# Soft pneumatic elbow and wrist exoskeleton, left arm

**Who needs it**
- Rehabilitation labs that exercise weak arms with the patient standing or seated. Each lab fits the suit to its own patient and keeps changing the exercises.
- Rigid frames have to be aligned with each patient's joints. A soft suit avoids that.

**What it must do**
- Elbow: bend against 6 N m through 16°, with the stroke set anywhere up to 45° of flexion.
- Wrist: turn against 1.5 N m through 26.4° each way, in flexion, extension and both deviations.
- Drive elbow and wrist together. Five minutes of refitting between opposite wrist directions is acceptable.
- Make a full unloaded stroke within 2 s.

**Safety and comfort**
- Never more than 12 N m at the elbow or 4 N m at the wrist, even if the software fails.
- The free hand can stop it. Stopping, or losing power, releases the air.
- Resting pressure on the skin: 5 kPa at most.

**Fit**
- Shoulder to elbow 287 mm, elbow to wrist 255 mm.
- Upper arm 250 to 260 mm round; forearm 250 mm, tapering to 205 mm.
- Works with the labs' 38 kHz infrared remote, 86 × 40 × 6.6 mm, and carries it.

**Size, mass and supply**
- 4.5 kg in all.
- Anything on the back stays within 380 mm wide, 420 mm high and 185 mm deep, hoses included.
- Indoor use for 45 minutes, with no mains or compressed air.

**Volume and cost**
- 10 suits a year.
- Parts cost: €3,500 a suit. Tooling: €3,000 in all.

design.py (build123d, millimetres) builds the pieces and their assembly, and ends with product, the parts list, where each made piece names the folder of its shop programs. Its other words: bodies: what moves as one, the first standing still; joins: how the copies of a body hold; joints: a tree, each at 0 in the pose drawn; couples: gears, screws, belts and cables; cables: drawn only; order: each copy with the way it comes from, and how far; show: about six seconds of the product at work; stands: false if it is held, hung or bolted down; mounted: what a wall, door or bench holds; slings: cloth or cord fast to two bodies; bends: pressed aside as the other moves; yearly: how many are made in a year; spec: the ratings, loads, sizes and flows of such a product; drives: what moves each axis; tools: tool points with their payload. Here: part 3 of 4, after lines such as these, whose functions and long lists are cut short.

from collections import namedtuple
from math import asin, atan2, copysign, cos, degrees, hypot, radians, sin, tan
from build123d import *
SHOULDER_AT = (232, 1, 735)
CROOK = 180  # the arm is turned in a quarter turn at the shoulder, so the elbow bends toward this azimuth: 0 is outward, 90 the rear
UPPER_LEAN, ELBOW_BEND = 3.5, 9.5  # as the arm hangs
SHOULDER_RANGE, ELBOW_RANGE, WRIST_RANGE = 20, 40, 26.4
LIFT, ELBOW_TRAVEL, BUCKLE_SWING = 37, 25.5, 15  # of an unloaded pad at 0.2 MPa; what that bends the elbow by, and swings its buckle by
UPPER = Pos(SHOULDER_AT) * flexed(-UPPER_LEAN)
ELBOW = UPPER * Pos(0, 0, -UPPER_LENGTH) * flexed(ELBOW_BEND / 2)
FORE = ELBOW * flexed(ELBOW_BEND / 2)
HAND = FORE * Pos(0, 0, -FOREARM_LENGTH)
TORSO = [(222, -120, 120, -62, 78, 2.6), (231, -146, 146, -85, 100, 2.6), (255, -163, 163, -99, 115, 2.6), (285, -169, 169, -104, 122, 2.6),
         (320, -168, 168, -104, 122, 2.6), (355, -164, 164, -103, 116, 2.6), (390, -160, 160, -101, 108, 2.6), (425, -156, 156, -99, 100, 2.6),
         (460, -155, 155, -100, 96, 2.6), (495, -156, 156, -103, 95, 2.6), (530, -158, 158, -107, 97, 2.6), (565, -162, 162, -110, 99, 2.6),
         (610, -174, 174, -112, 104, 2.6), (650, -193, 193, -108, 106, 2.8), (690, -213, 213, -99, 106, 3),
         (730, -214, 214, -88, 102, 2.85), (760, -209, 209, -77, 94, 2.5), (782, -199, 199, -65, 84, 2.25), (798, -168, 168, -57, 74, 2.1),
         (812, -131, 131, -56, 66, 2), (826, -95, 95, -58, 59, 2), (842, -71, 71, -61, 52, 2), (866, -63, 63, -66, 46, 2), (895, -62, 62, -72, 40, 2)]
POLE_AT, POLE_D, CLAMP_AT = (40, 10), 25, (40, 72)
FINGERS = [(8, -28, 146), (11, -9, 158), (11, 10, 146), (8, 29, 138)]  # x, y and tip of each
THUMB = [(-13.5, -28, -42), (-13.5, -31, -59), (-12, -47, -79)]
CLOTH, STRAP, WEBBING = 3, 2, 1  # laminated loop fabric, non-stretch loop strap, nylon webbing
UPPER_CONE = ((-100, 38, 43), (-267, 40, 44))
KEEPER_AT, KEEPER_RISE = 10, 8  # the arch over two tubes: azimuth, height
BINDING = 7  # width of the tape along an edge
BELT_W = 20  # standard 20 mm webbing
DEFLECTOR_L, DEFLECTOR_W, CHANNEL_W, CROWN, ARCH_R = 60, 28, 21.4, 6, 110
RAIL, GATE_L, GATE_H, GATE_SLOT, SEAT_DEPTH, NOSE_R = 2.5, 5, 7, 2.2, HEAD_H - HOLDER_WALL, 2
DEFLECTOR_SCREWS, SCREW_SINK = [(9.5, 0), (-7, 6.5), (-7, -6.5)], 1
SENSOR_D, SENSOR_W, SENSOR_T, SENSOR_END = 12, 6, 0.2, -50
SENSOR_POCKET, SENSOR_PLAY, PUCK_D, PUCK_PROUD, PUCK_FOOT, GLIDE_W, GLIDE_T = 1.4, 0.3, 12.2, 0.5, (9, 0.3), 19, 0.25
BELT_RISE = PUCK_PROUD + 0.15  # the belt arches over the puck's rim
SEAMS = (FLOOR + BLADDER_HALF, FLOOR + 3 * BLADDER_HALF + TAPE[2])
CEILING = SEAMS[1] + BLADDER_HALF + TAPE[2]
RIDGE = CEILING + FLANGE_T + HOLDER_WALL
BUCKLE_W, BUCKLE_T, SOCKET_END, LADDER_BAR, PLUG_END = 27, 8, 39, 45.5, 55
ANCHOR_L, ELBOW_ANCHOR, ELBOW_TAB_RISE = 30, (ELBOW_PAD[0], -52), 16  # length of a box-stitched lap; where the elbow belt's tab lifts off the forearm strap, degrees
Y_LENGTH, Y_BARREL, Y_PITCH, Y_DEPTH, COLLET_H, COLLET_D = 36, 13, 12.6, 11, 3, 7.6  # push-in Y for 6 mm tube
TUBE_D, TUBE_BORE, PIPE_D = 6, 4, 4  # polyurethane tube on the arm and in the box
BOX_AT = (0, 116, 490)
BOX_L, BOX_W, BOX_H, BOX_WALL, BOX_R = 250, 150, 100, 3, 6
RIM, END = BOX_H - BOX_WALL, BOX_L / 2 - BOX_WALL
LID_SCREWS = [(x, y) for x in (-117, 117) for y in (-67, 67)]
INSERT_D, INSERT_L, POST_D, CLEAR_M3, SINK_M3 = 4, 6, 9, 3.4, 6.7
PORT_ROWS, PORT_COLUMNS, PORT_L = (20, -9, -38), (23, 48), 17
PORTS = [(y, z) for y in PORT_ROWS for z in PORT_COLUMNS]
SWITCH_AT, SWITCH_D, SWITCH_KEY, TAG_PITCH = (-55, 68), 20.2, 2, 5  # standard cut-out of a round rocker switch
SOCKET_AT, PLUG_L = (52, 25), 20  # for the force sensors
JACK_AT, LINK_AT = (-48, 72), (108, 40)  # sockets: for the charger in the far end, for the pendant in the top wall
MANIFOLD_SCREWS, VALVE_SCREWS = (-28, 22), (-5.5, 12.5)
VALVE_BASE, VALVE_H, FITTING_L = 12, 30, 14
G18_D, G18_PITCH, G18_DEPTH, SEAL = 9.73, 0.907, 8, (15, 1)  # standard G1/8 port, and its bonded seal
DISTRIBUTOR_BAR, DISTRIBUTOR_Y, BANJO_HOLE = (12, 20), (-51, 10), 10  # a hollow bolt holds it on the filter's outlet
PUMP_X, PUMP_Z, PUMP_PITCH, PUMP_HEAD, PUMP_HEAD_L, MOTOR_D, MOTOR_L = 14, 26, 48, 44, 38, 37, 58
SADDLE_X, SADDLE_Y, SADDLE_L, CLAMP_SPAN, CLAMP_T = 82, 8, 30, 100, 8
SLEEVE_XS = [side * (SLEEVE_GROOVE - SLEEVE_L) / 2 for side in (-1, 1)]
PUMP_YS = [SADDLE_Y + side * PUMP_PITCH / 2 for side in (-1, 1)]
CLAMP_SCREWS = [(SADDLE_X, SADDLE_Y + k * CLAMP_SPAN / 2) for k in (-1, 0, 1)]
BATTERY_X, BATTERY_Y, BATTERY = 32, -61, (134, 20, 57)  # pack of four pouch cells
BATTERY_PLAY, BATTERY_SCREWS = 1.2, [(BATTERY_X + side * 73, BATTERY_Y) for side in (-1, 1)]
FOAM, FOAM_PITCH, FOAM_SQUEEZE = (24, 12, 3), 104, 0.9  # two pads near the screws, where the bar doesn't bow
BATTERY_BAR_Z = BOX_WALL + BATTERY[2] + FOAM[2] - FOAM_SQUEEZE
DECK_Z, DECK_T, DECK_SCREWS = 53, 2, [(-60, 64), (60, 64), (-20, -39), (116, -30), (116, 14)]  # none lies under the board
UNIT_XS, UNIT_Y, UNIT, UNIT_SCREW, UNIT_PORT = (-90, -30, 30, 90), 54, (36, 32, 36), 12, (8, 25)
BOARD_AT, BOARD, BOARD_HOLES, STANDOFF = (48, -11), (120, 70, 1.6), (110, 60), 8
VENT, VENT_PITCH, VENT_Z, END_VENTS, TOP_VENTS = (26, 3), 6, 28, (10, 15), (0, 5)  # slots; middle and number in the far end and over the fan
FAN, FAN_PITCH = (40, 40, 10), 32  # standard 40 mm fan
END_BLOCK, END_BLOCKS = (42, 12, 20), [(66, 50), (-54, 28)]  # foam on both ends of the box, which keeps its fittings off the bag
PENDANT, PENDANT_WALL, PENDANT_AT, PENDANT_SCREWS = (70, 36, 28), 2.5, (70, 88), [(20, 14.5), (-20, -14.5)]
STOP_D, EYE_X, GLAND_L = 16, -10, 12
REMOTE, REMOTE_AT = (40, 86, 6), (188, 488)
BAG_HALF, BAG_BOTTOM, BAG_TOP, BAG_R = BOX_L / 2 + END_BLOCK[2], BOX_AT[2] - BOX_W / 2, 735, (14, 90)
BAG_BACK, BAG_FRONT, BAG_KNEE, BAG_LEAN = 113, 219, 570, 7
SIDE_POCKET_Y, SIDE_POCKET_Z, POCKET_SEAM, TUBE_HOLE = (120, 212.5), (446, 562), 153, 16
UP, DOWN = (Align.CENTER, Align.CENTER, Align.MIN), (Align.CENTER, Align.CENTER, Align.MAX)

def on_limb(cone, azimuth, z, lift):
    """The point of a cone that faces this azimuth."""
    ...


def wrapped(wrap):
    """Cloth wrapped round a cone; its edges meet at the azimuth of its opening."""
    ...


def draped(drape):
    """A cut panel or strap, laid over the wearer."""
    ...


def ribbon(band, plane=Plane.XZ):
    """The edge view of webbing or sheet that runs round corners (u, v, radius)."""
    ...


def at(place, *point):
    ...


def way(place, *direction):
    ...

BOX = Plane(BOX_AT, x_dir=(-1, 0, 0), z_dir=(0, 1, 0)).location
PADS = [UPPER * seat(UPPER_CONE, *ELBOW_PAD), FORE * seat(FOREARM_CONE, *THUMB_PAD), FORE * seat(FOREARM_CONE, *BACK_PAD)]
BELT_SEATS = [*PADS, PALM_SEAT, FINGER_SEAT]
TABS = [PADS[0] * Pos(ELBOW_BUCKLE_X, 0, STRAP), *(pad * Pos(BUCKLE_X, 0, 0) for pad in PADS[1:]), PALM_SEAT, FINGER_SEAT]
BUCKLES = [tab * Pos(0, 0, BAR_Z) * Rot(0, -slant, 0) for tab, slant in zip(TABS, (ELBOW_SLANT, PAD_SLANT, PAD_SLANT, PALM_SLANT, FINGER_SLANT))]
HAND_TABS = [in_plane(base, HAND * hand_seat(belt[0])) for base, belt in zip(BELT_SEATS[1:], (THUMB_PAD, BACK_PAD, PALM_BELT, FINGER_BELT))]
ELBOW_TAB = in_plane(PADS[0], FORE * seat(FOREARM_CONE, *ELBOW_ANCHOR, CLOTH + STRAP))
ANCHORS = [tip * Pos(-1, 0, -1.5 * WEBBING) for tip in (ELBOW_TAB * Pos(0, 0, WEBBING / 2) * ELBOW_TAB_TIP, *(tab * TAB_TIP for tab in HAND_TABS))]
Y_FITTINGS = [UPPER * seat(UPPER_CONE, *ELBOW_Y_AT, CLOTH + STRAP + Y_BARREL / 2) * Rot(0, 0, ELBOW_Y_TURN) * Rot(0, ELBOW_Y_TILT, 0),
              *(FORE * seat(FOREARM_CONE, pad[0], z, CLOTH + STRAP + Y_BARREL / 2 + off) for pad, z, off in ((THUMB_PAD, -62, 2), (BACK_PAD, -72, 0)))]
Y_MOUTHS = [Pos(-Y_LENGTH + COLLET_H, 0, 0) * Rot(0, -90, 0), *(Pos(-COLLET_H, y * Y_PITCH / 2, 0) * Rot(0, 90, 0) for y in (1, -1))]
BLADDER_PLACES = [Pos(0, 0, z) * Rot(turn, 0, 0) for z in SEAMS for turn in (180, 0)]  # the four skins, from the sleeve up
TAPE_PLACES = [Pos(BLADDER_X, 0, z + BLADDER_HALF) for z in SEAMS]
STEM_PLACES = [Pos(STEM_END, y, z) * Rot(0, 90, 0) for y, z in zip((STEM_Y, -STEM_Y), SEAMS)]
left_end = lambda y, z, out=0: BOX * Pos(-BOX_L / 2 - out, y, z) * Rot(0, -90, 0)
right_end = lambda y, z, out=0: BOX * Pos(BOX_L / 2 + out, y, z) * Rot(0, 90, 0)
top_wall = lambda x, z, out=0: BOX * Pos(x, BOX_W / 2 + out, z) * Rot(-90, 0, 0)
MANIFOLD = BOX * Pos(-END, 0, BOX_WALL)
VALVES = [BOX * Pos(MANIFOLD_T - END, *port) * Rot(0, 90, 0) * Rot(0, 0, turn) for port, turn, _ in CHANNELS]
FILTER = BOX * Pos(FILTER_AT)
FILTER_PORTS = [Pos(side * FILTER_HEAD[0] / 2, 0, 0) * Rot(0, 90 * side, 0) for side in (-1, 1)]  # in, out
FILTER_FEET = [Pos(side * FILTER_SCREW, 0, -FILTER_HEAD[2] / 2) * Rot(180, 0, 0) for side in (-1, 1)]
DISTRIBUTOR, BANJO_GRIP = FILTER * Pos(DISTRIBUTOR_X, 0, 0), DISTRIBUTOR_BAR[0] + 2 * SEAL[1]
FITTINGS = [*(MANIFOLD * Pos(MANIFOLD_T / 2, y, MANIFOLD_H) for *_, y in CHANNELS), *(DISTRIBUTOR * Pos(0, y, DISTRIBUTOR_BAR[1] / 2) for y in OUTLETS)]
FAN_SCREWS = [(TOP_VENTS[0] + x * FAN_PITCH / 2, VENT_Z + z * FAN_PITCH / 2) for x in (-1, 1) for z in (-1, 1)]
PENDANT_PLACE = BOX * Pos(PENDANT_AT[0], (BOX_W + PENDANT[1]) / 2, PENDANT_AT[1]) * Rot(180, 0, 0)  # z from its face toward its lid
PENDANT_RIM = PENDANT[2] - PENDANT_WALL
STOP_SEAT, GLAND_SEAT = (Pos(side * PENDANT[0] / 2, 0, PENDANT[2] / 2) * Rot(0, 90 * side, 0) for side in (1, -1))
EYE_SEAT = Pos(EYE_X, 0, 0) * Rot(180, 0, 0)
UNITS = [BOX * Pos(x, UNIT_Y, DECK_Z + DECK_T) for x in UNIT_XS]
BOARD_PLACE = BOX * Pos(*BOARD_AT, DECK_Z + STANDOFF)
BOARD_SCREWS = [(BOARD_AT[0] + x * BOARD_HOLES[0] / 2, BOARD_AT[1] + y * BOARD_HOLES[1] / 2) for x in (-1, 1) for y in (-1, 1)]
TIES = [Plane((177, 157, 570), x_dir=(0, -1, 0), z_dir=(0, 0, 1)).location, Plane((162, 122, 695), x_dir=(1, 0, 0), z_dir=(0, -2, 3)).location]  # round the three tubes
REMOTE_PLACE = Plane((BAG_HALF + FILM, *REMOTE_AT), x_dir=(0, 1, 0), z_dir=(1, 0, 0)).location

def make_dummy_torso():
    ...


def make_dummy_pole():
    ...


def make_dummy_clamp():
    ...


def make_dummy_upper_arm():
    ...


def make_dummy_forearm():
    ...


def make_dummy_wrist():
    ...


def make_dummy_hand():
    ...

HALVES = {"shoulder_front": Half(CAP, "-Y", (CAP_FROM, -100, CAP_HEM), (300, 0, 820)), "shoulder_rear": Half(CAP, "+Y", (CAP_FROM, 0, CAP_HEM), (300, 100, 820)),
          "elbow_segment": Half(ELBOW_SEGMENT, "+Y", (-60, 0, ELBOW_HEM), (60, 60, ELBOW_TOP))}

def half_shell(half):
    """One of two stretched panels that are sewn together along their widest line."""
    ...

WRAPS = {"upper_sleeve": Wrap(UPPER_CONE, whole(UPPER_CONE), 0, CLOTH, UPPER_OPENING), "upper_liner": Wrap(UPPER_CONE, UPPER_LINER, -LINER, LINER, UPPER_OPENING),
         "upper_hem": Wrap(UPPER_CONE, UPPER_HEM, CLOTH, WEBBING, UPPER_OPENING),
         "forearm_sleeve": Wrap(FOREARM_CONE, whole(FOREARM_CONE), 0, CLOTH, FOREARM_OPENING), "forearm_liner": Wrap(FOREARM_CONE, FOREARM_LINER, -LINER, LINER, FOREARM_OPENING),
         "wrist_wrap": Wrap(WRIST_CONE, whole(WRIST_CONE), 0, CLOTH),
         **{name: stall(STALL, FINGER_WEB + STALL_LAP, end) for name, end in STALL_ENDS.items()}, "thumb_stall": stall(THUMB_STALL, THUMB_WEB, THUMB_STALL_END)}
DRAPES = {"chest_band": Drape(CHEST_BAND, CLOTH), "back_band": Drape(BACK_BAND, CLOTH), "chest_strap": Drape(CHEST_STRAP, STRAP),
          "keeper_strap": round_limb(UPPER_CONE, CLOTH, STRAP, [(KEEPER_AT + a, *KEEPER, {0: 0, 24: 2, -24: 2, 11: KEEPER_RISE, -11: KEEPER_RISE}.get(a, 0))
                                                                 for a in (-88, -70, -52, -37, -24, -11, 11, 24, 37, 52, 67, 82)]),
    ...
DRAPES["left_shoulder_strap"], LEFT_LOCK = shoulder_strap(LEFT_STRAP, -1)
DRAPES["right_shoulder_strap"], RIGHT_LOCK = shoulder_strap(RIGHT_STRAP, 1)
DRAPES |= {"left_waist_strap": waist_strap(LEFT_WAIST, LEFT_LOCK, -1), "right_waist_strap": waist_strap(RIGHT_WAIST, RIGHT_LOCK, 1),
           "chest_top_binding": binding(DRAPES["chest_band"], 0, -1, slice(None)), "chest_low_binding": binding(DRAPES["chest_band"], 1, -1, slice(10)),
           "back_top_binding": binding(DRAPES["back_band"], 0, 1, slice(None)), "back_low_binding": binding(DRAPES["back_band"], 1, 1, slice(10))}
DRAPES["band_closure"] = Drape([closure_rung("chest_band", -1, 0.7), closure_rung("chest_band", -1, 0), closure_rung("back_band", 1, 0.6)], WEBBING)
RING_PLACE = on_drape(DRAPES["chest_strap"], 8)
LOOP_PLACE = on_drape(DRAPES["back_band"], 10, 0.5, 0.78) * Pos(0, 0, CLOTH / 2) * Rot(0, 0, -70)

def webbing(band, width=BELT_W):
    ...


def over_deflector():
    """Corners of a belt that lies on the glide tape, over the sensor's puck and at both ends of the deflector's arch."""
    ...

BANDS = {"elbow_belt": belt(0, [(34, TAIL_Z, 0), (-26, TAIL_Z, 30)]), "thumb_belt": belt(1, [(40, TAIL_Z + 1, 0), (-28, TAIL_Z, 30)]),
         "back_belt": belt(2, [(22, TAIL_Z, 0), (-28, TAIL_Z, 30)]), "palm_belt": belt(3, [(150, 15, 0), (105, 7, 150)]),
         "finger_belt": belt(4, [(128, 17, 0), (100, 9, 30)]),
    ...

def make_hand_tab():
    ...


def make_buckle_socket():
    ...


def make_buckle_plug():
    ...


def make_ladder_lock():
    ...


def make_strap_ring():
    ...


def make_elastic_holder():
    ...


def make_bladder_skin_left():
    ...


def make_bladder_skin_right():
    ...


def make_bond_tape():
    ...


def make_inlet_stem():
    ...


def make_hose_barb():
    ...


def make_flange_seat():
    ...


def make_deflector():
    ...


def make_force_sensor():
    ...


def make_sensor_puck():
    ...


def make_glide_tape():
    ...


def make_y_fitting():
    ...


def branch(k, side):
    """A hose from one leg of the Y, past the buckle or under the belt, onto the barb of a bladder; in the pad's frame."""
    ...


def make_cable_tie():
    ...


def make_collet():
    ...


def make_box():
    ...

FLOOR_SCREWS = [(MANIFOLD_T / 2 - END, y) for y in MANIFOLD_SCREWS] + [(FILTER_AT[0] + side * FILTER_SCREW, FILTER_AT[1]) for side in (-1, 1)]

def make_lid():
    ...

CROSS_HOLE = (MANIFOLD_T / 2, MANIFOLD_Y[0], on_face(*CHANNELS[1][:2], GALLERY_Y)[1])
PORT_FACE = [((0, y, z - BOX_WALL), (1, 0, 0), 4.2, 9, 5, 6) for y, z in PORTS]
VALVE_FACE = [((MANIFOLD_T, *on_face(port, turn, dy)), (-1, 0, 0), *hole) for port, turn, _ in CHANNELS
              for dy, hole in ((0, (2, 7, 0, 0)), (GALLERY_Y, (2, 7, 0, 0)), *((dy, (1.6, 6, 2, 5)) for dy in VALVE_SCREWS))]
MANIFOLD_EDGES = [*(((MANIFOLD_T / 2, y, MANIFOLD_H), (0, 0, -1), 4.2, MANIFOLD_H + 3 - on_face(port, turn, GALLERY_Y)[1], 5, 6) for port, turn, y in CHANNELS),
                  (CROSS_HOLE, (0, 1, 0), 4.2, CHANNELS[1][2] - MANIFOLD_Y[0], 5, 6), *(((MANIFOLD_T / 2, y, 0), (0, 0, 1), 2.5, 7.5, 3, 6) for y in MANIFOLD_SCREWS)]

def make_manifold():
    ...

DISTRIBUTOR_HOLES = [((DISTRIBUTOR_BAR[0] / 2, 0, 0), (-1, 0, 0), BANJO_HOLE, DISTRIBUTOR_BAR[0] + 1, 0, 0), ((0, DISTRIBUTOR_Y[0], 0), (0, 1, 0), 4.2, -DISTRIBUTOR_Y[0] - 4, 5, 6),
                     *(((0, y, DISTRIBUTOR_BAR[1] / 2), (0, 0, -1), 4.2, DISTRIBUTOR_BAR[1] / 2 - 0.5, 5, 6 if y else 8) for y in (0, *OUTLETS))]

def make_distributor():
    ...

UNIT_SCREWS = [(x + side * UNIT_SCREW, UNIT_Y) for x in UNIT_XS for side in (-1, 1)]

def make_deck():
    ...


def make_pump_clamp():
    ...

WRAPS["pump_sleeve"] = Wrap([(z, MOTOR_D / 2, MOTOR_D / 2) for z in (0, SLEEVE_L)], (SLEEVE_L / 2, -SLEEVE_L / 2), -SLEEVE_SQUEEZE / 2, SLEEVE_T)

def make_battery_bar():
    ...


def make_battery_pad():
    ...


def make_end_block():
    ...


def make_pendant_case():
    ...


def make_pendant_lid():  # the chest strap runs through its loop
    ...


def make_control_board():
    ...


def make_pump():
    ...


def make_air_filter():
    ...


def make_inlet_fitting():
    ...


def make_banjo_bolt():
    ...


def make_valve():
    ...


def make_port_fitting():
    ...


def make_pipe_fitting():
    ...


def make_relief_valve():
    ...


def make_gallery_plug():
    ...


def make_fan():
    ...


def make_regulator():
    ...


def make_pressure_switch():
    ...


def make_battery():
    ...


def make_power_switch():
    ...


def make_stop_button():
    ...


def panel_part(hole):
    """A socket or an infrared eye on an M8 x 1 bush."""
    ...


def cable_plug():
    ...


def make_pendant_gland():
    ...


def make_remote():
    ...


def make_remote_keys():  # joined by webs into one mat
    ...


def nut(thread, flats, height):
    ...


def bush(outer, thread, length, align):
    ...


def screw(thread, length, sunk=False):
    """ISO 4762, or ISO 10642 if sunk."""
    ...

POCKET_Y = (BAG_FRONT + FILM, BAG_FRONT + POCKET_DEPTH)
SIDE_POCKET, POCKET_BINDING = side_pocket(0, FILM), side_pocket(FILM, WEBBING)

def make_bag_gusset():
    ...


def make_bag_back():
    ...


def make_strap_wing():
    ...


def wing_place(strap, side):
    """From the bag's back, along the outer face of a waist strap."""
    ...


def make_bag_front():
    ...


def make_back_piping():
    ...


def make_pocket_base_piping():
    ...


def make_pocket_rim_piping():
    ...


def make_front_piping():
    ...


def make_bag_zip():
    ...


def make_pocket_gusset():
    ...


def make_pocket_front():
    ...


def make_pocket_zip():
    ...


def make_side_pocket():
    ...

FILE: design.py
def make_pocket_binding():
    with BuildPart() as tape:
        extrude(ribbon(POCKET_BINDING, Plane.XY.offset(SIDE_POCKET_Z[1])), amount=BINDING, dir=(0, 0, -1))
    return tape.part


# ================================================================ cut and sewn pieces
def make_shoulder_front():
    return half_shell(HALVES["shoulder_front"])


def make_shoulder_rear():
    return half_shell(HALVES["shoulder_rear"])


def make_elbow_segment():
    return half_shell(HALVES["elbow_segment"])


def make_shoulder_stay():
    return draped(DRAPES["shoulder_stay"])


def make_hand_wrap():
    return draped(DRAPES["hand_wrap"])


def make_hand_flap():
    return draped(DRAPES["hand_flap"])


def make_glove_back():
    return draped(DRAPES["glove_back"])


def make_glove_palm():
    return draped(DRAPES["glove_palm"])


def make_upper_sleeve():
    return wrapped(WRAPS["upper_sleeve"])


def make_upper_liner():
    return wrapped(WRAPS["upper_liner"])


def make_upper_cuff():
    return draped(DRAPES["upper_cuff"])


def make_upper_cuff_end():
    return draped(DRAPES["upper_cuff_end"])


def make_upper_hem():
    return wrapped(WRAPS["upper_hem"])


def make_forearm_sleeve():
    return wrapped(WRAPS["forearm_sleeve"])


def make_forearm_liner():
    return wrapped(WRAPS["forearm_liner"])


def make_forearm_flap():
    return draped(DRAPES["forearm_flap"])


def make_elbow_strap():
    return draped(DRAPES["elbow_strap"])


def make_forearm_strap():
    return draped(DRAPES["forearm_strap"])


def make_wrist_wrap():
    return wrapped(WRAPS["wrist_wrap"])


def make_finger_stall():
    return wrapped(WRAPS["finger_stall"])


def make_middle_stall():
    return wrapped(WRAPS["middle_stall"])


def make_little_stall():
    return wrapped(WRAPS["little_stall"])


def make_thumb_stall():
    return wrapped(WRAPS["thumb_stall"])


def make_pump_sleeve():
    return wrapped(WRAPS["pump_sleeve"])


def make_chest_band():
    return draped(DRAPES["chest_band"])


def make_back_band():
    return draped(DRAPES["back_band"])


def make_chest_top_binding():
    return draped(DRAPES["chest_top_binding"])


def make_chest_low_binding():
    return draped(DRAPES["chest_low_binding"])


def make_back_top_binding():
    return draped(DRAPES["back_top_binding"])


def make_back_low_binding():
    return draped(DRAPES["back_low_binding"])


def make_chest_strap():
    return draped(DRAPES["chest_strap"])


def make_band_closure():
    return draped(DRAPES["band_closure"])


def make_keeper_strap():
    return draped(DRAPES["keeper_strap"])


def make_hook_patch():
    return draped(DRAPES["hook_patch"])


def make_elbow_strap_end():
    return draped(DRAPES["elbow_strap_end"])


def make_forearm_strap_end():
    return draped(DRAPES["forearm_strap_end"])


def make_elbow_hook_strip():
    return draped(DRAPES["elbow_hook_strip"])


def make_thumb_hook_strip():
    return draped(DRAPES["thumb_hook_strip"])


def make_back_hook_strip():
    return draped(DRAPES["back_hook_strip"])


def make_left_shoulder_strap():
    return draped(DRAPES["left_shoulder_strap"])


def make_right_shoulder_strap():
    return draped(DRAPES["right_shoulder_strap"])


def make_left_waist_strap():
    return draped(DRAPES["left_waist_strap"])


def make_right_waist_strap():
    return draped(DRAPES["right_waist_strap"])


def make_elbow_belt():
    return webbing(BANDS["elbow_belt"])


def make_thumb_belt():
    return webbing(BANDS["thumb_belt"])


def make_back_belt():
    return webbing(BANDS["back_belt"])


def make_palm_belt():
    return webbing(BANDS["palm_belt"])


def make_finger_belt():
    return webbing(BANDS["finger_belt"])


def make_buckle_tab():
    return webbing(BANDS["buckle_tab"])


def make_elbow_tab():
    return webbing(BANDS["elbow_tab"])


def make_tube_loop():
    return webbing(BANDS["tube_loop"])


def make_hang_loop():
    return webbing(BANDS["hang_loop"])


# ================================================================ assembly
if __name__ == "__main__":
    skins = {1: make_bladder_skin_left(), -1: make_bladder_skin_right()}
    barb, puck, glide, block, fan_screw, fan_nut = make_hose_barb(), make_sensor_puck(), make_glide_tape(), make_end_block(), screw(3, 16, True), nut(3, 5.5, 2.4)
    holder, stem, flange, deflector, sensor = make_elastic_holder(), make_inlet_stem(), make_flange_seat(), make_deflector(), make_force_sensor()
    socket, plug, tab, hand_tab, y_fitting, collet = make_buckle_socket(), make_buckle_plug(), make_buckle_tab(), make_hand_tab(), make_y_fitting(), make_collet()
    finger_stall, elbow_half, lock, tape, foam = make_finger_stall(), make_elbow_segment(), make_ladder_lock(), make_bond_tape(), make_battery_pad()
    wing, seal, gallery_plug = make_strap_wing(), bush(SEAL[0], BANJO_HOLE, SEAL[1], UP), make_gallery_plug()
    pump, sleeve, valve, regulator, port, fitting = make_pump(), make_pump_sleeve(), make_valve(), make_regulator(), make_port_fitting(), make_pipe_fitting()

    insert_m2, insert_m3, standoff, bush_nut = bush(3, 2, 4, DOWN), bush(INSERT_D, 3, INSERT_L, DOWN), bush(4.2, 3, STANDOFF, UP), nut(8, 13, 4)
    sunk_m2, sunk_m3, cap_m2, cap_m3, long_m3 = screw(2, 6, True), screw(3, 8, True), screw(2, 16), screw(3, 8), screw(3, 14)
    pump_axis = lambda x, y: BOX * Pos(x, y, PUMP_Z) * Rot(0, 90, 0)
    assembly = Compound(children=[
        Location() * make_dummy_torso(),  # Dummy torso-1
        Pos(*POLE_AT, 0) * make_dummy_pole(),  # Dummy pole-1
        Pos(*CLAMP_AT, TORSO[0][0]) * make_dummy_clamp(),  # Dummy clamp-1
        UPPER * make_dummy_upper_arm(),  # Dummy upper arm-1
        FORE * make_dummy_forearm(),  # Dummy forearm-1
        HAND * make_dummy_wrist(),  # Dummy wrist-1
        HAND * make_dummy_hand(),  # Dummy hand-1
        Location() * make_chest_band(),  # Chest band-1
        Location() * make_back_band(),  # Back band-1
        Location() * make_chest_top_binding(),  # Chest top binding-1
        Location() * make_chest_low_binding(),  # Chest low binding-1
        Location() * make_back_top_binding(),  # Back top binding-1
        Location() * make_back_low_binding(),  # Back low binding-1
        Location() * make_chest_strap(),  # Chest strap-1
        Location() * make_band_closure(),  # Band closure-1
        RING_PLACE * make_strap_ring(),  # Strap ring-1
        LOOP_PLACE * make_tube_loop(),  # Tube loop-1
        Location() * make_shoulder_front(),  # Shoulder front-1
        Location() * make_shoulder_rear(),  # Shoulder rear-1
        UPPER * make_upper_sleeve(),  # Upper sleeve-1
        UPPER * make_upper_liner(),  # Upper liner-1
        UPPER * make_shoulder_stay(),  # Shoulder stay-1
        UPPER * make_upper_cuff(),  # Upper cuff-1
        UPPER * make_upper_cuff_end(),  # Upper cuff end-1
        UPPER * make_upper_hem(),  # Upper hem-1
        UPPER * make_keeper_strap(),  # Keeper strap-1
        UPPER * make_hook_patch(),  # Hook patch-1
        *[ELBOW * Rot(0, 0, turn) * elbow_half for turn in (0, 180)],  # Elbow segment
        FORE * make_forearm_sleeve(),  # Forearm sleeve-1
        FORE * make_forearm_liner(),  # Forearm liner-1
        FORE * make_forearm_flap(),  # Forearm flap-1
        FORE * make_elbow_strap(),  # Elbow strap-1
        FORE * make_elbow_strap_end(),  # Elbow strap end-1
        FORE * make_forearm_strap(),  # Forearm strap-1
        FORE * make_forearm_strap_end(),  # Forearm strap end-1
        HAND * make_wrist_wrap(),  # Wrist wrap-1
        HAND * make_glove_back(),  # Glove back-1
        HAND * make_glove_palm(),  # Glove palm-1
        HAND * make_hand_wrap(),  # Hand wrap-1
        HAND * make_hand_flap(),  # Hand flap-1
        *[HAND * Pos(x, y) * finger_stall for x, y, _ in FINGERS[::2]],  # Finger stall
        HAND * Pos(*FINGERS[1][:2]) * make_middle_stall(),  # Middle stall-1
        HAND * Pos(*FINGERS[3][:2]) * make_little_stall(),  # Little stall-1
        HAND * Pos(*THUMB[0][:2]) * make_thumb_stall(),  # Thumb stall-1
        *[pad * holder for pad in PADS],  # Elastic holder
        *[pad * place * skins[1] for pad in PADS for place in BLADDER_PLACES[1:3]],  # Bladder skin left
        *[pad * place * skins[-1] for pad in PADS for place in BLADDER_PLACES[::3]],  # Bladder skin right
        *[pad * place * stem for pad in PADS for place in STEM_PLACES],  # Inlet stem
        *[pad * place * barb for pad in PADS for place in STEM_PLACES],  # Hose barb
        *[pad * place * tape for pad in PADS for place in TAPE_PLACES],  # Bond tape
        *[pad * Pos(0, 0, CEILING) * flange for pad in PADS],  # Flange seat
        *[pad * Pos(*p, RIDGE + SEAT_DEPTH) * insert_m2 for pad in PADS for p in DEFLECTOR_SCREWS],  # Flange insert
        *[pad * Pos(0, 0, RIDGE) * deflector for pad in PADS],  # Deflector
        *[pad * Pos(*p, RIDGE + CROWN - SCREW_SINK) * sunk_m2 for pad in PADS for p in DEFLECTOR_SCREWS],  # Deflector screw
        *[pad * Pos(0, 0, RIDGE) * sensor for pad in PADS],  # Force sensor
        *[pad * Pos(0, 0, RIDGE + CROWN - SENSOR_POCKET + SENSOR_T) * puck for pad in PADS],  # Sensor puck
        *[pad * Pos(0, 0, RIDGE) * glide for pad in PADS],  # Glide tape
        UPPER * make_elbow_hook_strip(),  # Elbow hook strip-1
        FORE * make_thumb_hook_strip(),  # Thumb hook strip-1
        FORE * make_back_hook_strip(),  # Back hook strip-1
        BELT_SEATS[0] * make_elbow_belt(),  # Elbow belt-1
        BELT_SEATS[1] * make_thumb_belt(),  # Thumb belt-1
        BELT_SEATS[2] * make_back_belt(),  # Back belt-1
        BELT_SEATS[3] * make_palm_belt(),  # Palm belt-1
        BELT_SEATS[4] * make_finger_belt(),  # Finger belt-1
        *[place * hand_tab for place in HAND_TABS],  # Hand tab
        ELBOW_TAB * make_elbow_tab(),  # Elbow tab-1
        *[place * tab for place in TABS],  # Buckle tab
        BUCKLES[0] * socket,  # Elbow buckle socket-1
        BUCKLES[0] * plug,  # Elbow buckle plug-1
        *[place * socket for place in BUCKLES[1:]],  # Wrist buckle socket
        *[place * plug for place in BUCKLES[1:]],  # Wrist buckle plug
        *[place * y_fitting for place in Y_FITTINGS],  # Y fitting
        *[place * mouth * collet for place in Y_FITTINGS for mouth in Y_MOUTHS],  # Y collet
        PADS[0] * branch(0, 1),  # Elbow lower branch-1
        PADS[0] * branch(0, -1),  # Elbow upper branch-1
        PADS[1] * branch(1, 1),  # Thumb lower branch-1
        PADS[1] * branch(1, -1),  # Thumb upper branch-1
        PADS[2] * branch(2, 1),  # Back lower branch-1
        PADS[2] * branch(2, -1),  # Back upper branch-1
        *[place * make_cable_tie() for place in TIES],  # Cable tie
        BOX * make_box(),  # Box-1
        BOX * Pos(0, 0, RIM) * make_lid(),  # Lid-1
        *[BOX * Pos(*p) * insert_m3 for p in [*((*p, RIM) for p in LID_SCREWS), *((*p, DECK_Z) for p in DECK_SCREWS), *((*p, PUMP_Z) for p in CLAMP_SCREWS), *((*p, BATTERY_BAR_Z) for p in BATTERY_SCREWS)]],  # Box insert
        *[BOX * Pos(*p, BOX_H) * sunk_m3 for p in LID_SCREWS],  # Lid screw
        MANIFOLD * make_manifold(),  # Manifold-1
        *[place * Rot(90, 0, 0) * gallery_plug for place in (MANIFOLD * Pos(CROSS_HOLE), DISTRIBUTOR * Pos(0, DISTRIBUTOR_Y[0], 0))],  # Gallery plug
        DISTRIBUTOR * make_distributor(),  # Distributor-1
        FILTER * make_air_filter(),  # Air filter-1
        FILTER * FILTER_PORTS[0] * make_inlet_fitting(),  # Inlet fitting-1
        FILTER * FILTER_PORTS[1] * Pos(0, 0, BANJO_GRIP) * make_banjo_bolt(),  # Banjo bolt-1
        *[FILTER * FILTER_PORTS[1] * Pos(0, 0, z) * seal for z in (0, BANJO_GRIP - SEAL[1])],  # Banjo seal
        *[BOX * Pos(*p, 0) * Rot(180, 0, 0) * sunk_m3 for p in FLOOR_SCREWS],  # Floor screw
        *[place * valve for place in VALVES],  # Valve
        *[place * Pos(0, y, VALVE_BASE) * cap_m2 for place in VALVES for y in VALVE_SCREWS],  # Valve screw
        *[left_end(*p, -BOX_WALL) * port for p in PORTS],  # Port fitting
        *[left_end(*p, PORT_L - BOX_WALL) * collet for p in PORTS],  # Port collet
        *[place * fitting for place in FITTINGS],  # Pipe fitting
        DISTRIBUTOR * Pos(0, 0, DISTRIBUTOR_BAR[1] / 2) * make_relief_valve(),  # Relief valve-1
        *[pump_axis(PUMP_X, y) * pump for y in PUMP_YS],  # Pump
        *[pump_axis(SADDLE_X + x, y) * sleeve for y in PUMP_YS for x in SLEEVE_XS],  # Pump sleeve
        BOX * Pos(SADDLE_X, 0, PUMP_Z) * make_pump_clamp(),  # Pump clamp-1
        *[BOX * Pos(*p, PUMP_Z + CLAMP_T) * long_m3 for p in CLAMP_SCREWS],  # Clamp screw
        BOX * Pos(BATTERY_X, BATTERY_Y, BOX_WALL) * make_battery(),  # Battery-1
        *[BOX * Pos(BATTERY_X + side * FOAM_PITCH / 2, BATTERY_Y, BATTERY_BAR_Z - FOAM[2]) * foam for side in (-1, 1)],  # Battery pad
        BOX * Pos(BATTERY_X, BATTERY_Y, BATTERY_BAR_Z) * make_battery_bar(),  # Battery bar-1
        *[BOX * Pos(*p, BATTERY_BAR_Z + DECK_T) * cap_m3 for p in BATTERY_SCREWS],  # Bar screw
        BOX * Pos(0, 0, DECK_Z) * make_deck(),  # Deck-1
        *[BOX * Pos(*p, DECK_Z + DECK_T) * cap_m3 for p in DECK_SCREWS],  # Deck screw
        *[place * regulator for place in UNITS[:3]],  # Regulator
        UNITS[3] * make_pressure_switch(),  # Pressure switch-1
        *[BOX * Pos(*p, DECK_Z) * Rot(180, 0, 0) * cap_m3 for p in UNIT_SCREWS],  # Unit screw
        *[BOX * Pos(*p, DECK_Z) * standoff for p in BOARD_SCREWS],  # Standoff
        BOARD_PLACE * make_control_board(),  # Control board-1
        *[BOX * Pos(*p, DECK_Z + STANDOFF + BOARD[2]) * cap_m3 for p in BOARD_SCREWS],  # Board screw
        left_end(*SWITCH_AT) * make_power_switch(),  # Power switch-1
        left_end(*SOCKET_AT) * panel_part(5.5),  # Sensor socket-1
        left_end(*SOCKET_AT, 2) * cable_plug(),  # Sensor plug-1
        right_end(*JACK_AT) * panel_part(5.5),  # Charging socket-1
        top_wall(TOP_VENTS[0], VENT_Z, -BOX_WALL) * make_fan(),  # Fan-1
        *[top_wall(*p) * fan_screw for p in FAN_SCREWS],  # Fan screw
        *[top_wall(*p, -BOX_WALL - FAN[2]) * Rot(180, 0, 0) * fan_nut for p in FAN_SCREWS],  # Fan nut
        *[end(*p) * block for end in (left_end, right_end) for p in END_BLOCKS],  # End block
        top_wall(*LINK_AT) * panel_part(5.5),  # Pendant socket-1
        top_wall(*LINK_AT, 2) * cable_plug(),  # Pendant plug-1
        PENDANT_PLACE * make_pendant_case(),  # Pendant case-1
        PENDANT_PLACE * Pos(0, 0, PENDANT_RIM) * make_pendant_lid(),  # Pendant lid-1
        *[PENDANT_PLACE * Pos(*p, PENDANT_RIM) * insert_m2 for p in PENDANT_SCREWS],  # Pendant insert
        *[PENDANT_PLACE * Pos(*p, PENDANT[2]) * sunk_m2 for p in PENDANT_SCREWS],  # Pendant screw
        PENDANT_PLACE * GLAND_SEAT * make_pendant_gland(),  # Pendant gland-1
        PENDANT_PLACE * EYE_SEAT * panel_part(0),  # Infrared eye-1
        *[place * Pos(0, 0, -wall - 4) * bush_nut for place, wall in ((left_end(*SOCKET_AT), BOX_WALL), (right_end(*JACK_AT), BOX_WALL), (top_wall(*LINK_AT), BOX_WALL),
                                                                     (PENDANT_PLACE * EYE_SEAT, PENDANT_WALL), (PENDANT_PLACE * GLAND_SEAT, PENDANT_WALL))],  # Bush nut
        PENDANT_PLACE * STOP_SEAT * make_stop_button(),  # Stop button-1
        PENDANT_PLACE * STOP_SEAT * Pos(0, 0, -PENDANT_WALL - 3) * nut(STOP_D, 19, 3),  # Stop nut-1
        REMOTE_PLACE * make_remote(),  # Remote-1
        REMOTE_PLACE * Pos(0, 0, REMOTE[2]) * make_remote_keys(),  # Remote keys-1
        Pos(0, BAG_BACK, 0) * make_bag_back(),  # Bag back-1
        Location() * make_bag_gusset(),  # Bag gusset-1
        Location() * make_bag_front(),  # Bag front-1
        Location() * make_back_piping(),  # Back piping-1
        Location() * make_front_piping(),  # Front piping-1
        Location() * make_bag_zip(),  # Bag zip-1
        Location() * make_pocket_gusset(),  # Pocket gusset-1
        Pos(0, POCKET_Y[1], 0) * make_pocket_front(),  # Pocket front-1
        Location() * make_pocket_zip(),  # Pocket zip-1
        Location() * make_pocket_base_piping(),  # Pocket base piping-1
        Location() * make_pocket_rim_piping(),  # Pocket rim piping-1
        Location() * make_side_pocket(),  # Side pocket-1
        Location() * make_pocket_binding(),  # Pocket binding-1
        Pos(0, BAG_BACK - 1.1, BAG_TOP) * Rot(0, 0, 90) * make_hang_loop(),  # Hang loop-1
        Location() * make_left_shoulder_strap(),  # Left shoulder strap-1
        Location() * make_right_shoulder_strap(),  # Right shoulder strap-1
        Location() * make_left_waist_strap(),  # Left waist strap-1
        Location() * make_right_waist_strap(),  # Right waist strap-1
        *[place * lock for place in (LEFT_LOCK, RIGHT_LOCK)],  # Ladder lock
        *[wing_place(strap, side) * wing for strap, side in (("left_waist_strap", 1), ("right_waist_strap", -1))],  # Strap wing
    ])

# ================================================================ product
BLACK, WEB, GREEN, BLUE = "#161618 fabric", "#2a2a2d fabric", "#a4e22a fabric", "#1f8fe0 plastic"
made = lambda material, finish, *names, **more: {n: {"folder": n.lower().replace(" ", "_"), "material": material, "finish": finish, **more} for n in names}
bought = lambda what, finish, grams, **more: {"bought": what, "finish": finish, "grams": grams, **more}
thread = lambda male, d, pitch, start, end: {"male": male, "d": d, "pitch": pitch, "from": list(start), "to": list(end)}
dummy = lambda grams, finish="#f4f2ee plastic", **more: bought("tailor's dummy with a jointed left arm", finish, grams, prop=True, **more)
copies = lambda name, *numbers: [f"{name}-{n}" for n in numbers or (1,)]
one = lambda *names: [f"{name}-1" for name in names]
all_of = lambda name, count: copies(name, *range(1, count + 1))
tapped = lambda holes: [thread(False, t, {2: 0.4, 3: 0.5, 5: 0.8}[t], mouth, Vector(mouth) + Vector(direction) * depth) for mouth, direction, _, _, t, depth in holes if t]
M5 = [thread(True, 5, 0.8, (0, 0, 0), (0, 0, -4))]
M8 = [thread(True, 8, 1, (0, 0, 0), (0, 0, -8))]
UNIT_THREADS = [thread(False, 3, 0.5, (side * UNIT_SCREW, 0, 0), (side * UNIT_SCREW, 0, 8)) for side in (-1, 1)]
FILTER_THREADS = [thread(False, d, pitch, place.position, at(place, 0, 0, -depth)) for places, d, pitch, depth in ((FILTER_PORTS, G18_D, G18_PITCH, G18_DEPTH), (FILTER_FEET, 3, 0.5, 8)) for place in places]
# Each buckle parts above its belt's trip, 130 N or 60 N, and below the torque limit, 193 N or 80 N
ELBOW_BUCKLE, WRIST_BUCKLE = (f"breakaway side-release buckle for 20 mm webbing, parts at {pull} N" for pull in (160, 70))
Y_PIECE, PORT, HANDSET = "push-in Y fitting for 6 mm tube", "push-in fitting M5 with gasket, for 6 mm tube", "infrared remote control, 17 keys"
BRANCHES = [(f"{pad} lower branch", f"{pad} upper branch") for pad in ("Elbow", "Thumb", "Back")]
STOP = "emergency stop button 16 mm, latching, normally closed, 24 V 5 A"

pieces = {
    "Dummy torso": dummy(2600, "#e6dfcc fabric", material="foam"), "Dummy pole": dummy(300, "chrome"), "Dummy clamp": dummy(50, "black plastic"), "Dummy upper arm": dummy(620), "Dummy forearm": dummy(500),
    "Dummy wrist": dummy(20), "Dummy hand": dummy(110),
    **made("fabric", BLACK, "Chest band", "Back band", "Shoulder front", "Shoulder rear", "Upper sleeve", "Upper cuff", "Elbow segment", "Forearm sleeve", "Forearm strap",
           "Wrist wrap", "Hand wrap", "Hand flap", "Glove back", "Glove palm", "Finger stall", "Middle stall", "Little stall", "Thumb stall", "Upper liner", "Forearm liner",
           "Shoulder stay", "Forearm flap", "Band closure", "Upper cuff end", "Elbow hook strip", "Thumb hook strip", "Back hook strip"),
    **made("fabric", WEB, "Chest top binding", "Chest low binding", "Back top binding", "Back low binding", "Chest strap", "Tube loop", "Upper hem", "Keeper strap", "Hook patch",
           "Elbow strap", "Elbow strap end", "Forearm strap end", "Hand tab", "Buckle tab", "Elbow tab", "Hang loop", "Left shoulder strap", "Right shoulder strap", "Left waist strap", "Right waist strap"),
    **made("fabric", GREEN, "Elbow belt", "Thumb belt", "Back belt", "Palm belt", "Finger belt"),
    **made("silicone", "#a3c6e2 rubber", "Elastic holder"),
    **made("TPU", "#cfe3e2 rubber", "Inlet stem"),
    **made("fabric", "#b4cbdc fabric", "Bladder skin left", "Bladder skin right"),
    **made("PA12", "white plastic", "Flange seat", "Deflector", "Sensor puck"),
    **made("PA12", "#cdcfcc plastic", "Box", "Lid", "Pump clamp"), **made("PA12", "black plastic", "Pendant case", "Pendant lid"),
    **made("aluminium 6061-T6", "aluminium", "Manifold", threads=tapped(PORT_FACE + VALVE_FACE + MANIFOLD_EDGES)),
    **made("aluminium 6061-T6", "aluminium", "Distributor", threads=tapped(DISTRIBUTOR_HOLES)),
    **made("aluminium 5052-H32", "aluminium", "Deck", "Battery bar"),
    **made("rubber", "black rubber", "Pump sleeve"), **made("foam", "black foam", "Battery pad"), **made("foam", "#cdcfcc foam", "End block"), **made("FR4", "green plastic", "Control board"),
    **made("PVC", "clear", "Bag back", "Bag gusset", "Bag front", "Pocket gusset", "Pocket front", "Side pocket", "Strap wing", flexible=True),
    **made("fabric", "#e8e8ec fabric", "Pocket binding"),
    **{name: bought("polyester binding tape 12 mm, folded, cut to length", "#e8e8ec fabric", grams, material="fabric")
       for name, grams in (("Back piping", 4), ("Front piping", 4), ("Pocket base piping", 2.4), ("Pocket rim piping", 2.4))},
    "Bag zip": bought("nylon zip no. 5, 560 mm", "black fabric", 14, material="fabric"), "Pocket zip": bought("nylon zip no. 5, 280 mm", "black fabric", 8, material="fabric"),
    "Strap ring": bought("wire slide clip for a 32 mm strap", "chrome", 2.7), "Ladder lock": bought("ladder lock clip for 25 mm webbing", "black plastic", 3.4),
    "Elbow buckle socket": bought(ELBOW_BUCKLE, "#303236 plastic", 5), "Elbow buckle plug": bought(ELBOW_BUCKLE, "#303236 plastic", 3.5),
    "Wrist buckle socket": bought(WRIST_BUCKLE, "#303236 plastic", 5), "Wrist buckle plug": bought(WRIST_BUCKLE, "#303236 plastic", 3.5),
    "Y fitting": bought(Y_PIECE, "black plastic", 8), "Y collet": bought(Y_PIECE, "#2a3fe0 plastic", 0.3),
    **{name: bought("polyurethane tube 6 x 4, cut to length", BLUE, 1.6, material="TPU", tube=TUBE_D) for pair in BRANCHES for name in pair},
    "Bond tape": bought("double-sided acrylic tape 10 mm, cut to length", "clear", 0.1, flexible=True),
    "Cable tie": bought("nylon cable tie 2.5 x 100", "white plastic", 0.15, flexible=True),
    "Port fitting": bought(PORT, "nickel", 9, threads=M5), "Port collet": bought(PORT, "#2a3fe0 plastic", 0.3),
    "Pipe fitting": bought("push-in fitting M5 with gasket, for 4 mm tube", "nickel", 5, threads=M5),
    "Force sensor": bought("thin-film force sensor, 12 mm head, 111 N, with a potted lead that holds a 470k end-of-line resistor", "#d9d6c4 plastic", 0.15, flexible=True),
    "Glide tape": bought("self-adhesive UHMW polyethylene tape 19 x 0.25 mm, cut to length", "clear", 0.3, flexible=True),
    "Air filter": bought("compressed-air filter and water separator G1/8, 5 um, 1 MPa, holds 0.1 l, with automatic drain", "#8b8e92 plastic", 150, threads=FILTER_THREADS),
    "Inlet fitting": bought("push-in branch elbow G1/8 with gasket, for two 4 mm tubes", "nickel", 13, threads=[thread(True, G18_D, G18_PITCH, (0, 0, 0), (0, 0, -6))]),
    "Banjo bolt": bought("banjo bolt G1/8", "nickel", 13, threads=[thread(True, G18_D, G18_PITCH, (0, 0, 2 - BANJO_GRIP), (0, 0, -BANJO_GRIP - 6.5))]),
    "Banjo seal": bought("bonded sealing washer G1/8", "zinc steel", 0.6),
    "Hose barb": bought("reducing barbed hose connector, 2.4 to 4 mm", "brass", 0.7),
    "Pump": bought("diaphragm air pump 12 V 14 W, 0.3 MPa, 12 l/min, with check valve and inlet filter", "#8b8e92 plastic", 380),
    "Valve": bought("3/2 solenoid valve 12 V 1 W, vents when off, with face gasket", "white plastic", 32),
    "Relief valve": bought("relief valve M5 with gasket, opens at 0.25 MPa", "brass", 12, threads=M5), "Gallery plug": bought("blanking plug M5 with gasket", "nickel", 2, threads=M5),
    "Fan": bought("fan 40 x 10, 12 V 1 W", "black plastic", 14),
    "Regulator": bought("electro-pneumatic regulator with display, 12 V 2 W, 0 to 0.2 MPa, set by 0 to 5 V into 10k", "#e9e7dd plastic", 110, threads=UNIT_THREADS),
    "Pressure switch": bought("digital pressure switch with display, 12 V 0.5 W, 0 to 0.4 MPa", "#e9e7dd plastic", 70, threads=UNIT_THREADS),
    "Battery": bought("lithium-ion battery 4S 14.8 V 4.4 Ah with thermistor and a protection board that balances and cuts off hot", "aluminium", 330),
    "Power switch": bought("round rocker switch 20 mm, changeover, 24 V 10 A", "black plastic", 7),
    "Stop button": bought(STOP, "red plastic", 18, threads=[thread(True, STOP_D, 1, (0, 0, 0), (0, 0, -12))]),
    "Stop nut": bought("panel nut M16x1", "black plastic", 0.5, threads=[thread(False, STOP_D, 1, (0, 0, 0), (0, 0, 3))]),
    "Sensor socket": bought("keyed socket M8, 4 poles, latching", "nickel", 3, threads=M8), "Sensor plug": bought("keyed plug M8, 4 poles, latching", "black plastic", 3),
    "Charging socket": bought("keyed socket M8, 3 recessed poles, 4 A, for a 16.8 V CC/CV lithium charger", "nickel", 3, threads=M8),
    "Pendant socket": bought("keyed socket M8, 5 poles", "nickel", 3, threads=M8), "Pendant plug": bought("keyed plug M8, 5 poles, on a coiled lead", "black plastic", 3),
    "Pendant gland": bought("cable gland M8 for a 4 mm lead", "black plastic", 1.5, threads=M8), "Infrared eye": bought("infrared receiver 38 kHz 5 V in an M8 bush", "black plastic", 2, threads=M8),
    "Remote": bought(HANDSET, "black plastic", 16), "Remote keys": bought(HANDSET, "white plastic", 0.5),
    # The screws have a locking patch, against the pumps' shaking
    **{name: {"bought": size} for name, size in {
        "Flange insert": "INSERT M2x4", "Deflector screw": "ISO10642 M2x6", "Box insert": "INSERT M3x6", "Lid screw": "ISO10642 M3x8", "Floor screw": "ISO10642 M3x8",
        "Valve screw": "ISO4762 M2x16", "Clamp screw": "ISO4762 M3x14", "Bar screw": "ISO4762 M3x8", "Deck screw": "ISO4762 M3x8", "Unit screw": "ISO4762 M3x8",
        "Board screw": "ISO4762 M3x8", "Standoff": "STANDOFF M3x8", "Bush nut": "ISO4035 M8x1",
        "Fan screw": "ISO10642 M3x16", "Fan nut": "ISO4032 M3", "Pendant insert": "INSERT M2x4", "Pendant screw": "ISO10642 M2x6"}.items()},
}

# ---------------------------------------------------------------- what moves as one
share = lambda name, count, k: copies(name, *range(count * k + 1, count * (k + 1) + 1))
LIMBS, LIFTS = ("upper arm", "forearm", "forearm"), ("elbow lift", "thumb lift", "back lift")
STRIPS, BELTS = one("Elbow hook strip", "Thumb hook strip", "Back hook strip"), one("Elbow belt", "Thumb belt", "Back belt", "Palm belt", "Finger belt")


def stack(k):
    """The layers of a pad's two bladders, from the sleeve up."""
    left, right, stems, tapes = (share(name, 2, k) for name in ("Bladder skin left", "Bladder skin right", "Inlet stem", "Bond tape"))
    return [right[0], stems[0], left[0], tapes[0], left[1], stems[1], right[1], tapes[1]]


top_skin = lambda k: stack(k)[-2]
pad_parts = lambda k: [f"Elastic holder-{k + 1}", STRIPS[k], BELTS[k], *stack(k)[:-1], *share("Hose barb", 2, k), *one(*BRANCHES[k]), f"Y fitting-{k + 1}", *share("Y collet", 3, k)]
lift_parts = lambda k: [stack(k)[-1], *(f"{name}-{k + 1}" for name in ("Flange seat", "Deflector", "Force sensor", "Sensor puck", "Glide tape")), *share("Flange insert", 3, k), *share("Deflector screw", 3, k)]
STALLS = ["Finger stall-1", "Middle stall-1", "Finger stall-2", "Little stall-1"]
bodies = {
    "torso": one("Dummy torso"),
    "upper arm": [*one("Dummy upper arm", "Shoulder front", "Shoulder rear", "Upper sleeve", "Upper liner", "Upper cuff", "Upper cuff end", "Upper hem", "Keeper strap", "Hook patch", "Shoulder stay", "Buckle tab"), *pad_parts(0)],
    "forearm": [*one("Dummy forearm", "Forearm sleeve", "Forearm liner", "Forearm flap", "Elbow strap", "Elbow strap end", "Forearm strap", "Forearm strap end", "Elbow tab"), *all_of("Elbow segment", 2),
                *pad_parts(1), *pad_parts(2), *BELTS[3:], *all_of("Buckle tab", 5)[1:], *all_of("Wrist buckle socket", 4), *all_of("Wrist buckle plug", 4)],
    "elbow buckle": one("Elbow buckle socket", "Elbow buckle plug"),
    "wrist": one("Dummy wrist"),
    "hand": [*one("Dummy hand", "Wrist wrap", "Hand wrap", "Hand flap", "Glove back", "Glove palm", "Thumb stall"), *STALLS, *all_of("Hand tab", 4)],
    **{lift: lift_parts(k) for k, lift in enumerate(LIFTS)},
}

# The five segments are sewn into one garment. It goes on with its sleeves, hand wrap, straps and chest band open; each closure is sewn at one end, and hooks on with the other.
pairs = lambda how, base, others: [[base, other, how] for other in others]
chain = lambda how, row: [[a, b, how] for a, b in zip(row, row[1:])]
joins = [
    ["Dummy upper arm-1", "Upper liner-1", "clamp"], ["Dummy forearm-1", "Forearm liner-1", "clamp"], ["Dummy hand-1", "Hand wrap-1", "clamp"],  # drawn snug by their closures
    *pairs("sew", "Chest band-1", one("Chest top binding", "Chest low binding", "Shoulder front")),
    *pairs("sew", "Back band-1", one("Back top binding", "Back low binding", "Band closure", "Chest strap", "Tube loop", "Shoulder rear")), ["Chest band-1", "Back band-1", "sew"],  # on the shoulder only
    *pairs("sew", "Upper cuff-1", one("Shoulder front", "Shoulder rear", "Upper cuff end", "Buckle tab")), *pairs("sew", "Shoulder rear-1", one("Shoulder front", "Buckle tab")), ["Upper liner-1", "Shoulder stay-1", "sew"],
    *pairs("sew", "Upper sleeve-1", [*one("Upper liner", "Upper cuff", "Upper hem", "Keeper strap", "Hook patch"), *all_of("Elbow segment", 2), STRIPS[0]]),
    *pairs("sew", "Forearm sleeve-1", [*one("Forearm liner", "Forearm flap", "Elbow strap", "Forearm strap", "Wrist wrap", "Elbow tab"), *all_of("Elbow segment", 2), STRIPS[1], *all_of("Buckle tab", 5)[1:]]),
    *pairs("sew", STRIPS[2], [STRIPS[1], "Forearm flap-1"]),
    *chain("sew", all_of("Elbow segment", 2)), *chain("sew", one("Elbow strap", "Elbow strap end")), *pairs("sew", "Forearm strap-1", one("Forearm strap end", "Elbow tab")),
    *pairs("sew", "Hand wrap-1", [*one("Wrist wrap", "Hand flap", "Glove back", "Thumb stall"), *all_of("Hand tab", 4)]),
    *pairs("sew", "Glove back-1", ["Glove palm-1", *STALLS]), *pairs("sew", "Glove palm-1", ["Thumb stall-1", STALLS[0], STALLS[-1]]), *chain("sew", STALLS),
    *([tab, webbing_end, "sew"] for tab, webbing_end in zip(["Elbow tab-1", *all_of("Hand tab", 4)], BELTS)),
    *(join for tape, *films in (("Back piping", "Bag gusset", "Bag back"), ("Front piping", "Bag gusset", "Bag front"), ("Pocket base piping", "Pocket gusset", "Bag front"),
                                ("Pocket rim piping", "Pocket gusset", "Pocket front"), ("Bag zip", "Bag gusset"), ("Pocket zip", "Pocket gusset"), ("Pocket binding", "Side pocket"))
      for join in pairs("sew", f"{tape}-1", one(*films))), ["Bag gusset-1", "Side pocket-1", "weld"],
    *pairs("sew", "Bag back-1", one("Hang loop", "Left shoulder strap", "Right shoulder strap", "Left waist strap", "Right waist strap")),
    *([wing, strap, "sew"] for wing, strap in zip(all_of("Strap wing", 2), one("Left waist strap", "Right waist strap"))),
    *pairs("weld", "Bag back-1", all_of("Strap wing", 2)),
    ["Box-1", "Bag gusset-1", "rests"], ["Remote-1", "Side pocket-1", "rests"], ["Pendant case-1", "Box-1", "rests"], ["Strap ring-1", "Chest strap-1", "clamp"], *pairs("glue", "Box-1", all_of("End block", 4)),
    *pairs("press", "Box-1", all_of("Box insert", 14)), *pairs("press", "Deck-1", all_of("Standoff", 4)),  # knurled inserts, melted in, and clinched standoffs
    *pairs("press", "Pendant case-1", all_of("Pendant insert", 2)),
    *([f"Port fitting-{k}", f"Port collet-{k}", "press"] for k in range(1, 7)),  # captive as sold

    ["Sensor socket-1", "Sensor plug-1", "press"], ["Pendant socket-1", "Pendant plug-1", "press"],  # held by the sockets' latches
    ["Box-1", "Power switch-1", "snap"], *pairs("glue", "Battery bar-1", all_of("Battery pad", 2)),
    *([f"Pump-{k + 1}", sleeve, "clamp"] for k in range(2) for sleeve in share("Pump sleeve", 2, k)),
]
for k in range(len(PADS)):
    layers, n = stack(k), k + 1
    joins += [*([layers[a], layers[b], "weld"] for a, b in ((0, 1), (0, 2), (1, 2), (4, 5), (4, 6), (5, 6))),  # high-frequency, TPU to TPU
              *([layers[a], layers[a + 1], "glue"] for a in (2, 3, 6)), [layers[-1], f"Flange seat-{n}", "glue"], *pairs("press", f"Flange seat-{n}", share("Flange insert", 3, k)),
              *chain("glue", [f"Force sensor-{n}", f"Deflector-{n}", f"Glide tape-{n}", f"Sensor puck-{n}"]),
              *(join for barb, *ends in zip(share("Hose barb", 2, k), share("Inlet stem", 2, k), one(*BRANCHES[k])) for join in pairs("press", barb, ends)),
              *pairs("press", f"Y fitting-{n}", [*share("Y collet", 3, k), *one(*BRANCHES[k])])]  # the captive collets grip the hoses, and let go when pushed

# ---------------------------------------------------------------- motion
hinge = lambda name, on, moves, place, axis, low, high, **more: {"name": name, "type": "hinge", "on": on, "moves": moves, "at": list(place.position), "axis": list(way(place, *axis)), "range": [low, high], **more}
# The elbow is run only to 49.5 degrees of flexion, where it is exercised. The sleeve sets no such limit: with the buckle open a wearer bends past 90
joints = [
    hinge("shoulder", "torso", "upper arm", Pos(SHOULDER_AT), (0, -1, 0), 0, SHOULDER_RANGE, holds_by="hand"),
    hinge("elbow", "upper arm", "forearm", ELBOW * Rot(0, 0, CROOK), (0, -1, 0), -ELBOW_BEND, ELBOW_RANGE),
    hinge("elbow buckle", "upper arm", "elbow buckle", BUCKLES[0], (0, -1, 0), 0, BUCKLE_SWING),  # on its bar, in the loop of its tab
    hinge("wrist extension", "forearm", "wrist", HAND, (0, -1, 0), -WRIST_RANGE, WRIST_RANGE),
    hinge("wrist deviation", "wrist", "hand", HAND, (-1, 0, 0), -WRIST_RANGE, WRIST_RANGE),
    # A pad swells, with no guide and no stop: the nylon of its skins ends the lift. The elbow pad needs the arm held off the body
    *({"name": lift, "type": "slide", "on": LIMBS[k], "moves": lift, "at": list(at(PADS[k], 0, 0, SEAMS[1])), "axis": list(way(PADS[k], 0, 0, 1)), "range": [0, LIFT], "flexes": f"Elastic holder-{k + 1}",
       "holds_by": "load", **({} if k else {"after": {"shoulder": SHOULDER_RANGE}})}
      for k, lift in enumerate(LIFTS)),
]
# A belt only pulls; weight or the wearer brings the joint back. Its length, set at the buckle, places the stroke within the joint's range.
# As drawn, the elbow pad bends the arm 25.5 degrees without load and 16 against 6 N m; on a shorter belt the stroke may end at up to 60 degrees of flexion,
# where the sewn lap of the belt is still 5 mm short of the deflector. Against 1.5 N m the wrist is at 26.4 degrees after 31 mm of the thumb pad
# or 22 mm of the back pad, and there the empty belt on the other side stops it. The ratios are means over the whole lift
couples = [{"follows": joint, "drive": lift, "ratio": angle / LIFT, "cable": True}
           for lift, joint, angle in zip((*LIFTS, LIFTS[0]), ("elbow", "wrist deviation", "wrist extension", "elbow buckle"), (ELBOW_TRAVEL, WRIST_RANGE, WRIST_RANGE, BUCKLE_SWING))]
# At 0.2 MPa a pad pushes 455 N when blocked, 200 N at 21 mm and nothing at full lift. For 6 N m the elbow's belt carries 97 to 112 N, and for 1.5 N m a wrist belt 30 to 50 N.
# Against a joint that resists, the controller lowers the pressure by the force sensor; past 130 N at the elbow or 60 N at the wrist the pads vent, and at 160 N or 70 N the buckle parts.
# The speed is that without load: the pumps fill a pad in 1 s and reach 0.2 MPa in 2 s
drives = [{"joint": lift, "by": [f"Elastic holder-{k + 1}", f"Flange seat-{k + 1}"], "rated": 200, "peak": 455, "speed": 40} for k, lift in enumerate(LIFTS)]
slings = [*([half, "torso", "upper arm"] for half in one("Shoulder front", "Shoulder rear")), *([half, "upper arm", "forearm"] for half in all_of("Elbow segment", 2)),
          ["Wrist wrap-1", "forearm", "hand"], *([top_skin(k), LIMBS[k], lift] for k, lift in enumerate(LIFTS)),
          *([belt, a, b] for belt, a, b in zip(BELTS, (*LIFTS, "forearm", "forearm"), ("forearm", "hand", "hand", "hand", "hand")))]


# ---------------------------------------------------------------- tubes and wires
def laid(d, finish, points):
    """A tube or wire through (body, place, point, direction); without a direction it runs from neighbour to neighbour."""
    spots = [at(place, *point) for _, place, point, _ in points]
    chord = lambda k: sum(((b - a).normalized() for a, b in zip(spots[max(k - 1, 0):k + 2], spots[max(k - 1, 0) + 1:k + 2])), Vector())
    ways = [way(place, *direction) if direction else chord(k) for k, (_, place, _, direction) in enumerate(points)]
    return {"d": d, "finish": finish, "through": [[p[0], [round(v, 2) for v in spot], [round(v, 3) for v in heading.normalized()]] for p, spot, heading in zip(points, spots, ways)]}


X, Y, Z, BACK_X, BACK_Y, BACK_Z = (1, 0, 0), (0, 1, 0), (0, 0, 1), (-1, 0, 0), (0, -1, 0), (0, 0, -1)
free = lambda body, *point: (body, Location(), point, None)
on_upper = lambda azimuth, z, off=0: ("upper arm", UPPER, on_limb(UPPER_CONE, azimuth, z, CLOTH + TUBE_D / 2 + 0.3 + off), None)
from_port = lambda k: [("torso", left_end(*PORTS[k]), (0, 0, z), Z) for z in (6, 26)]
rising = lambda k, x, y: ("torso", Location(), (x, y, BOX_AT[2] + PORTS[k][0] + x - left_end(0, 0, 26).position.X), Z)
through_ties = lambda k: [("torso", tie * Rot(0, 0, 120 * k), (TUBE_D * 0.6, 0, 0), Z) for tie in TIES]
through_loop = lambda x: [("torso", LOOP_PLACE, (x, y, 4.4), Y) for y in (-BELT_W / 2, BELT_W / 2)]
into_y = lambda k: [(LIMBS[k], Y_FITTINGS[k], (x - Y_LENGTH, 0, 0), X) for x in (-2, COLLET_H + Y_DEPTH)]
# From the ports to the Y fittings of the elbow pad, the thumb-side pad and the back pad.
TUBE_WAYS = [
    [*from_port(2), rising(2, 174, 141), *through_ties(0), *through_loop(-6.4),
     free("upper arm", 214, 68, 757), free("upper arm", 238, 66, 735), free("upper arm", 240, 69, 695), *into_y(0)],
    [*from_port(4), rising(4, 182, 143), *through_ties(1), *through_loop(6.4),
     free("upper arm", 202, 54, 777), free("upper arm", 241, 32, 777), free("upper arm", 267, 13, 759), free("upper arm", 280, 4, 725), free("upper arm", 283, 1, 680),
     on_upper(5, -112, 2.4), on_upper(KEEPER_AT - 4.2, -138, 0.2), on_upper(-16, -178, 1), on_upper(-48, -228, 1.5), on_upper(-68, -275, 6), *into_y(1)],
    [*from_port(5), rising(5, 174, 164), *through_ties(2), *through_loop(0),
     free("upper arm", 211, 58, 765), free("upper arm", 251, 38, 761), free("upper arm", 273, 21, 742), free("upper arm", 280, 12, 715), free("upper arm", 282, 9, 675),
     on_upper(14, -112, 2.4), on_upper(KEEPER_AT + 4.2, -138, 0.2), on_upper(18, -190, 0.5), on_upper(14, -262, 2), *into_y(2)]]


def belt_pull(k):
    slope, _ = over_deflector()
    ladder, anchor = (BUCKLES[k], (PLUG_END + 3, 0, -2.7), None), (ANCHORS[k], (0 if k else ANCHOR_L + 3, 0, WEBBING / 2), None)
    noses = [(LIFTS[k], PADS[k], (x, 0, z), None) for x, z, _ in (slope(side * (DEFLECTOR_L / 2 + 1), 0) for side in (-1, 1))]
    crown = (LIFTS[k], PADS[k], (0, 0, RIDGE + CROWN + BELT_RISE + GLIDE_T + WEBBING / 2), X)
    ends = [("forearm", *ladder), (("hand", "wrist")[k - 1], *anchor)] if k else [("upper arm", BUCKLES[0], (0, 0, 0), None), ("elbow buckle", *ladder), ("forearm", *anchor)]
    return laid(0.6, GREEN, [*ends[:-1], noses[0], crown, noses[1], ends[-1]])
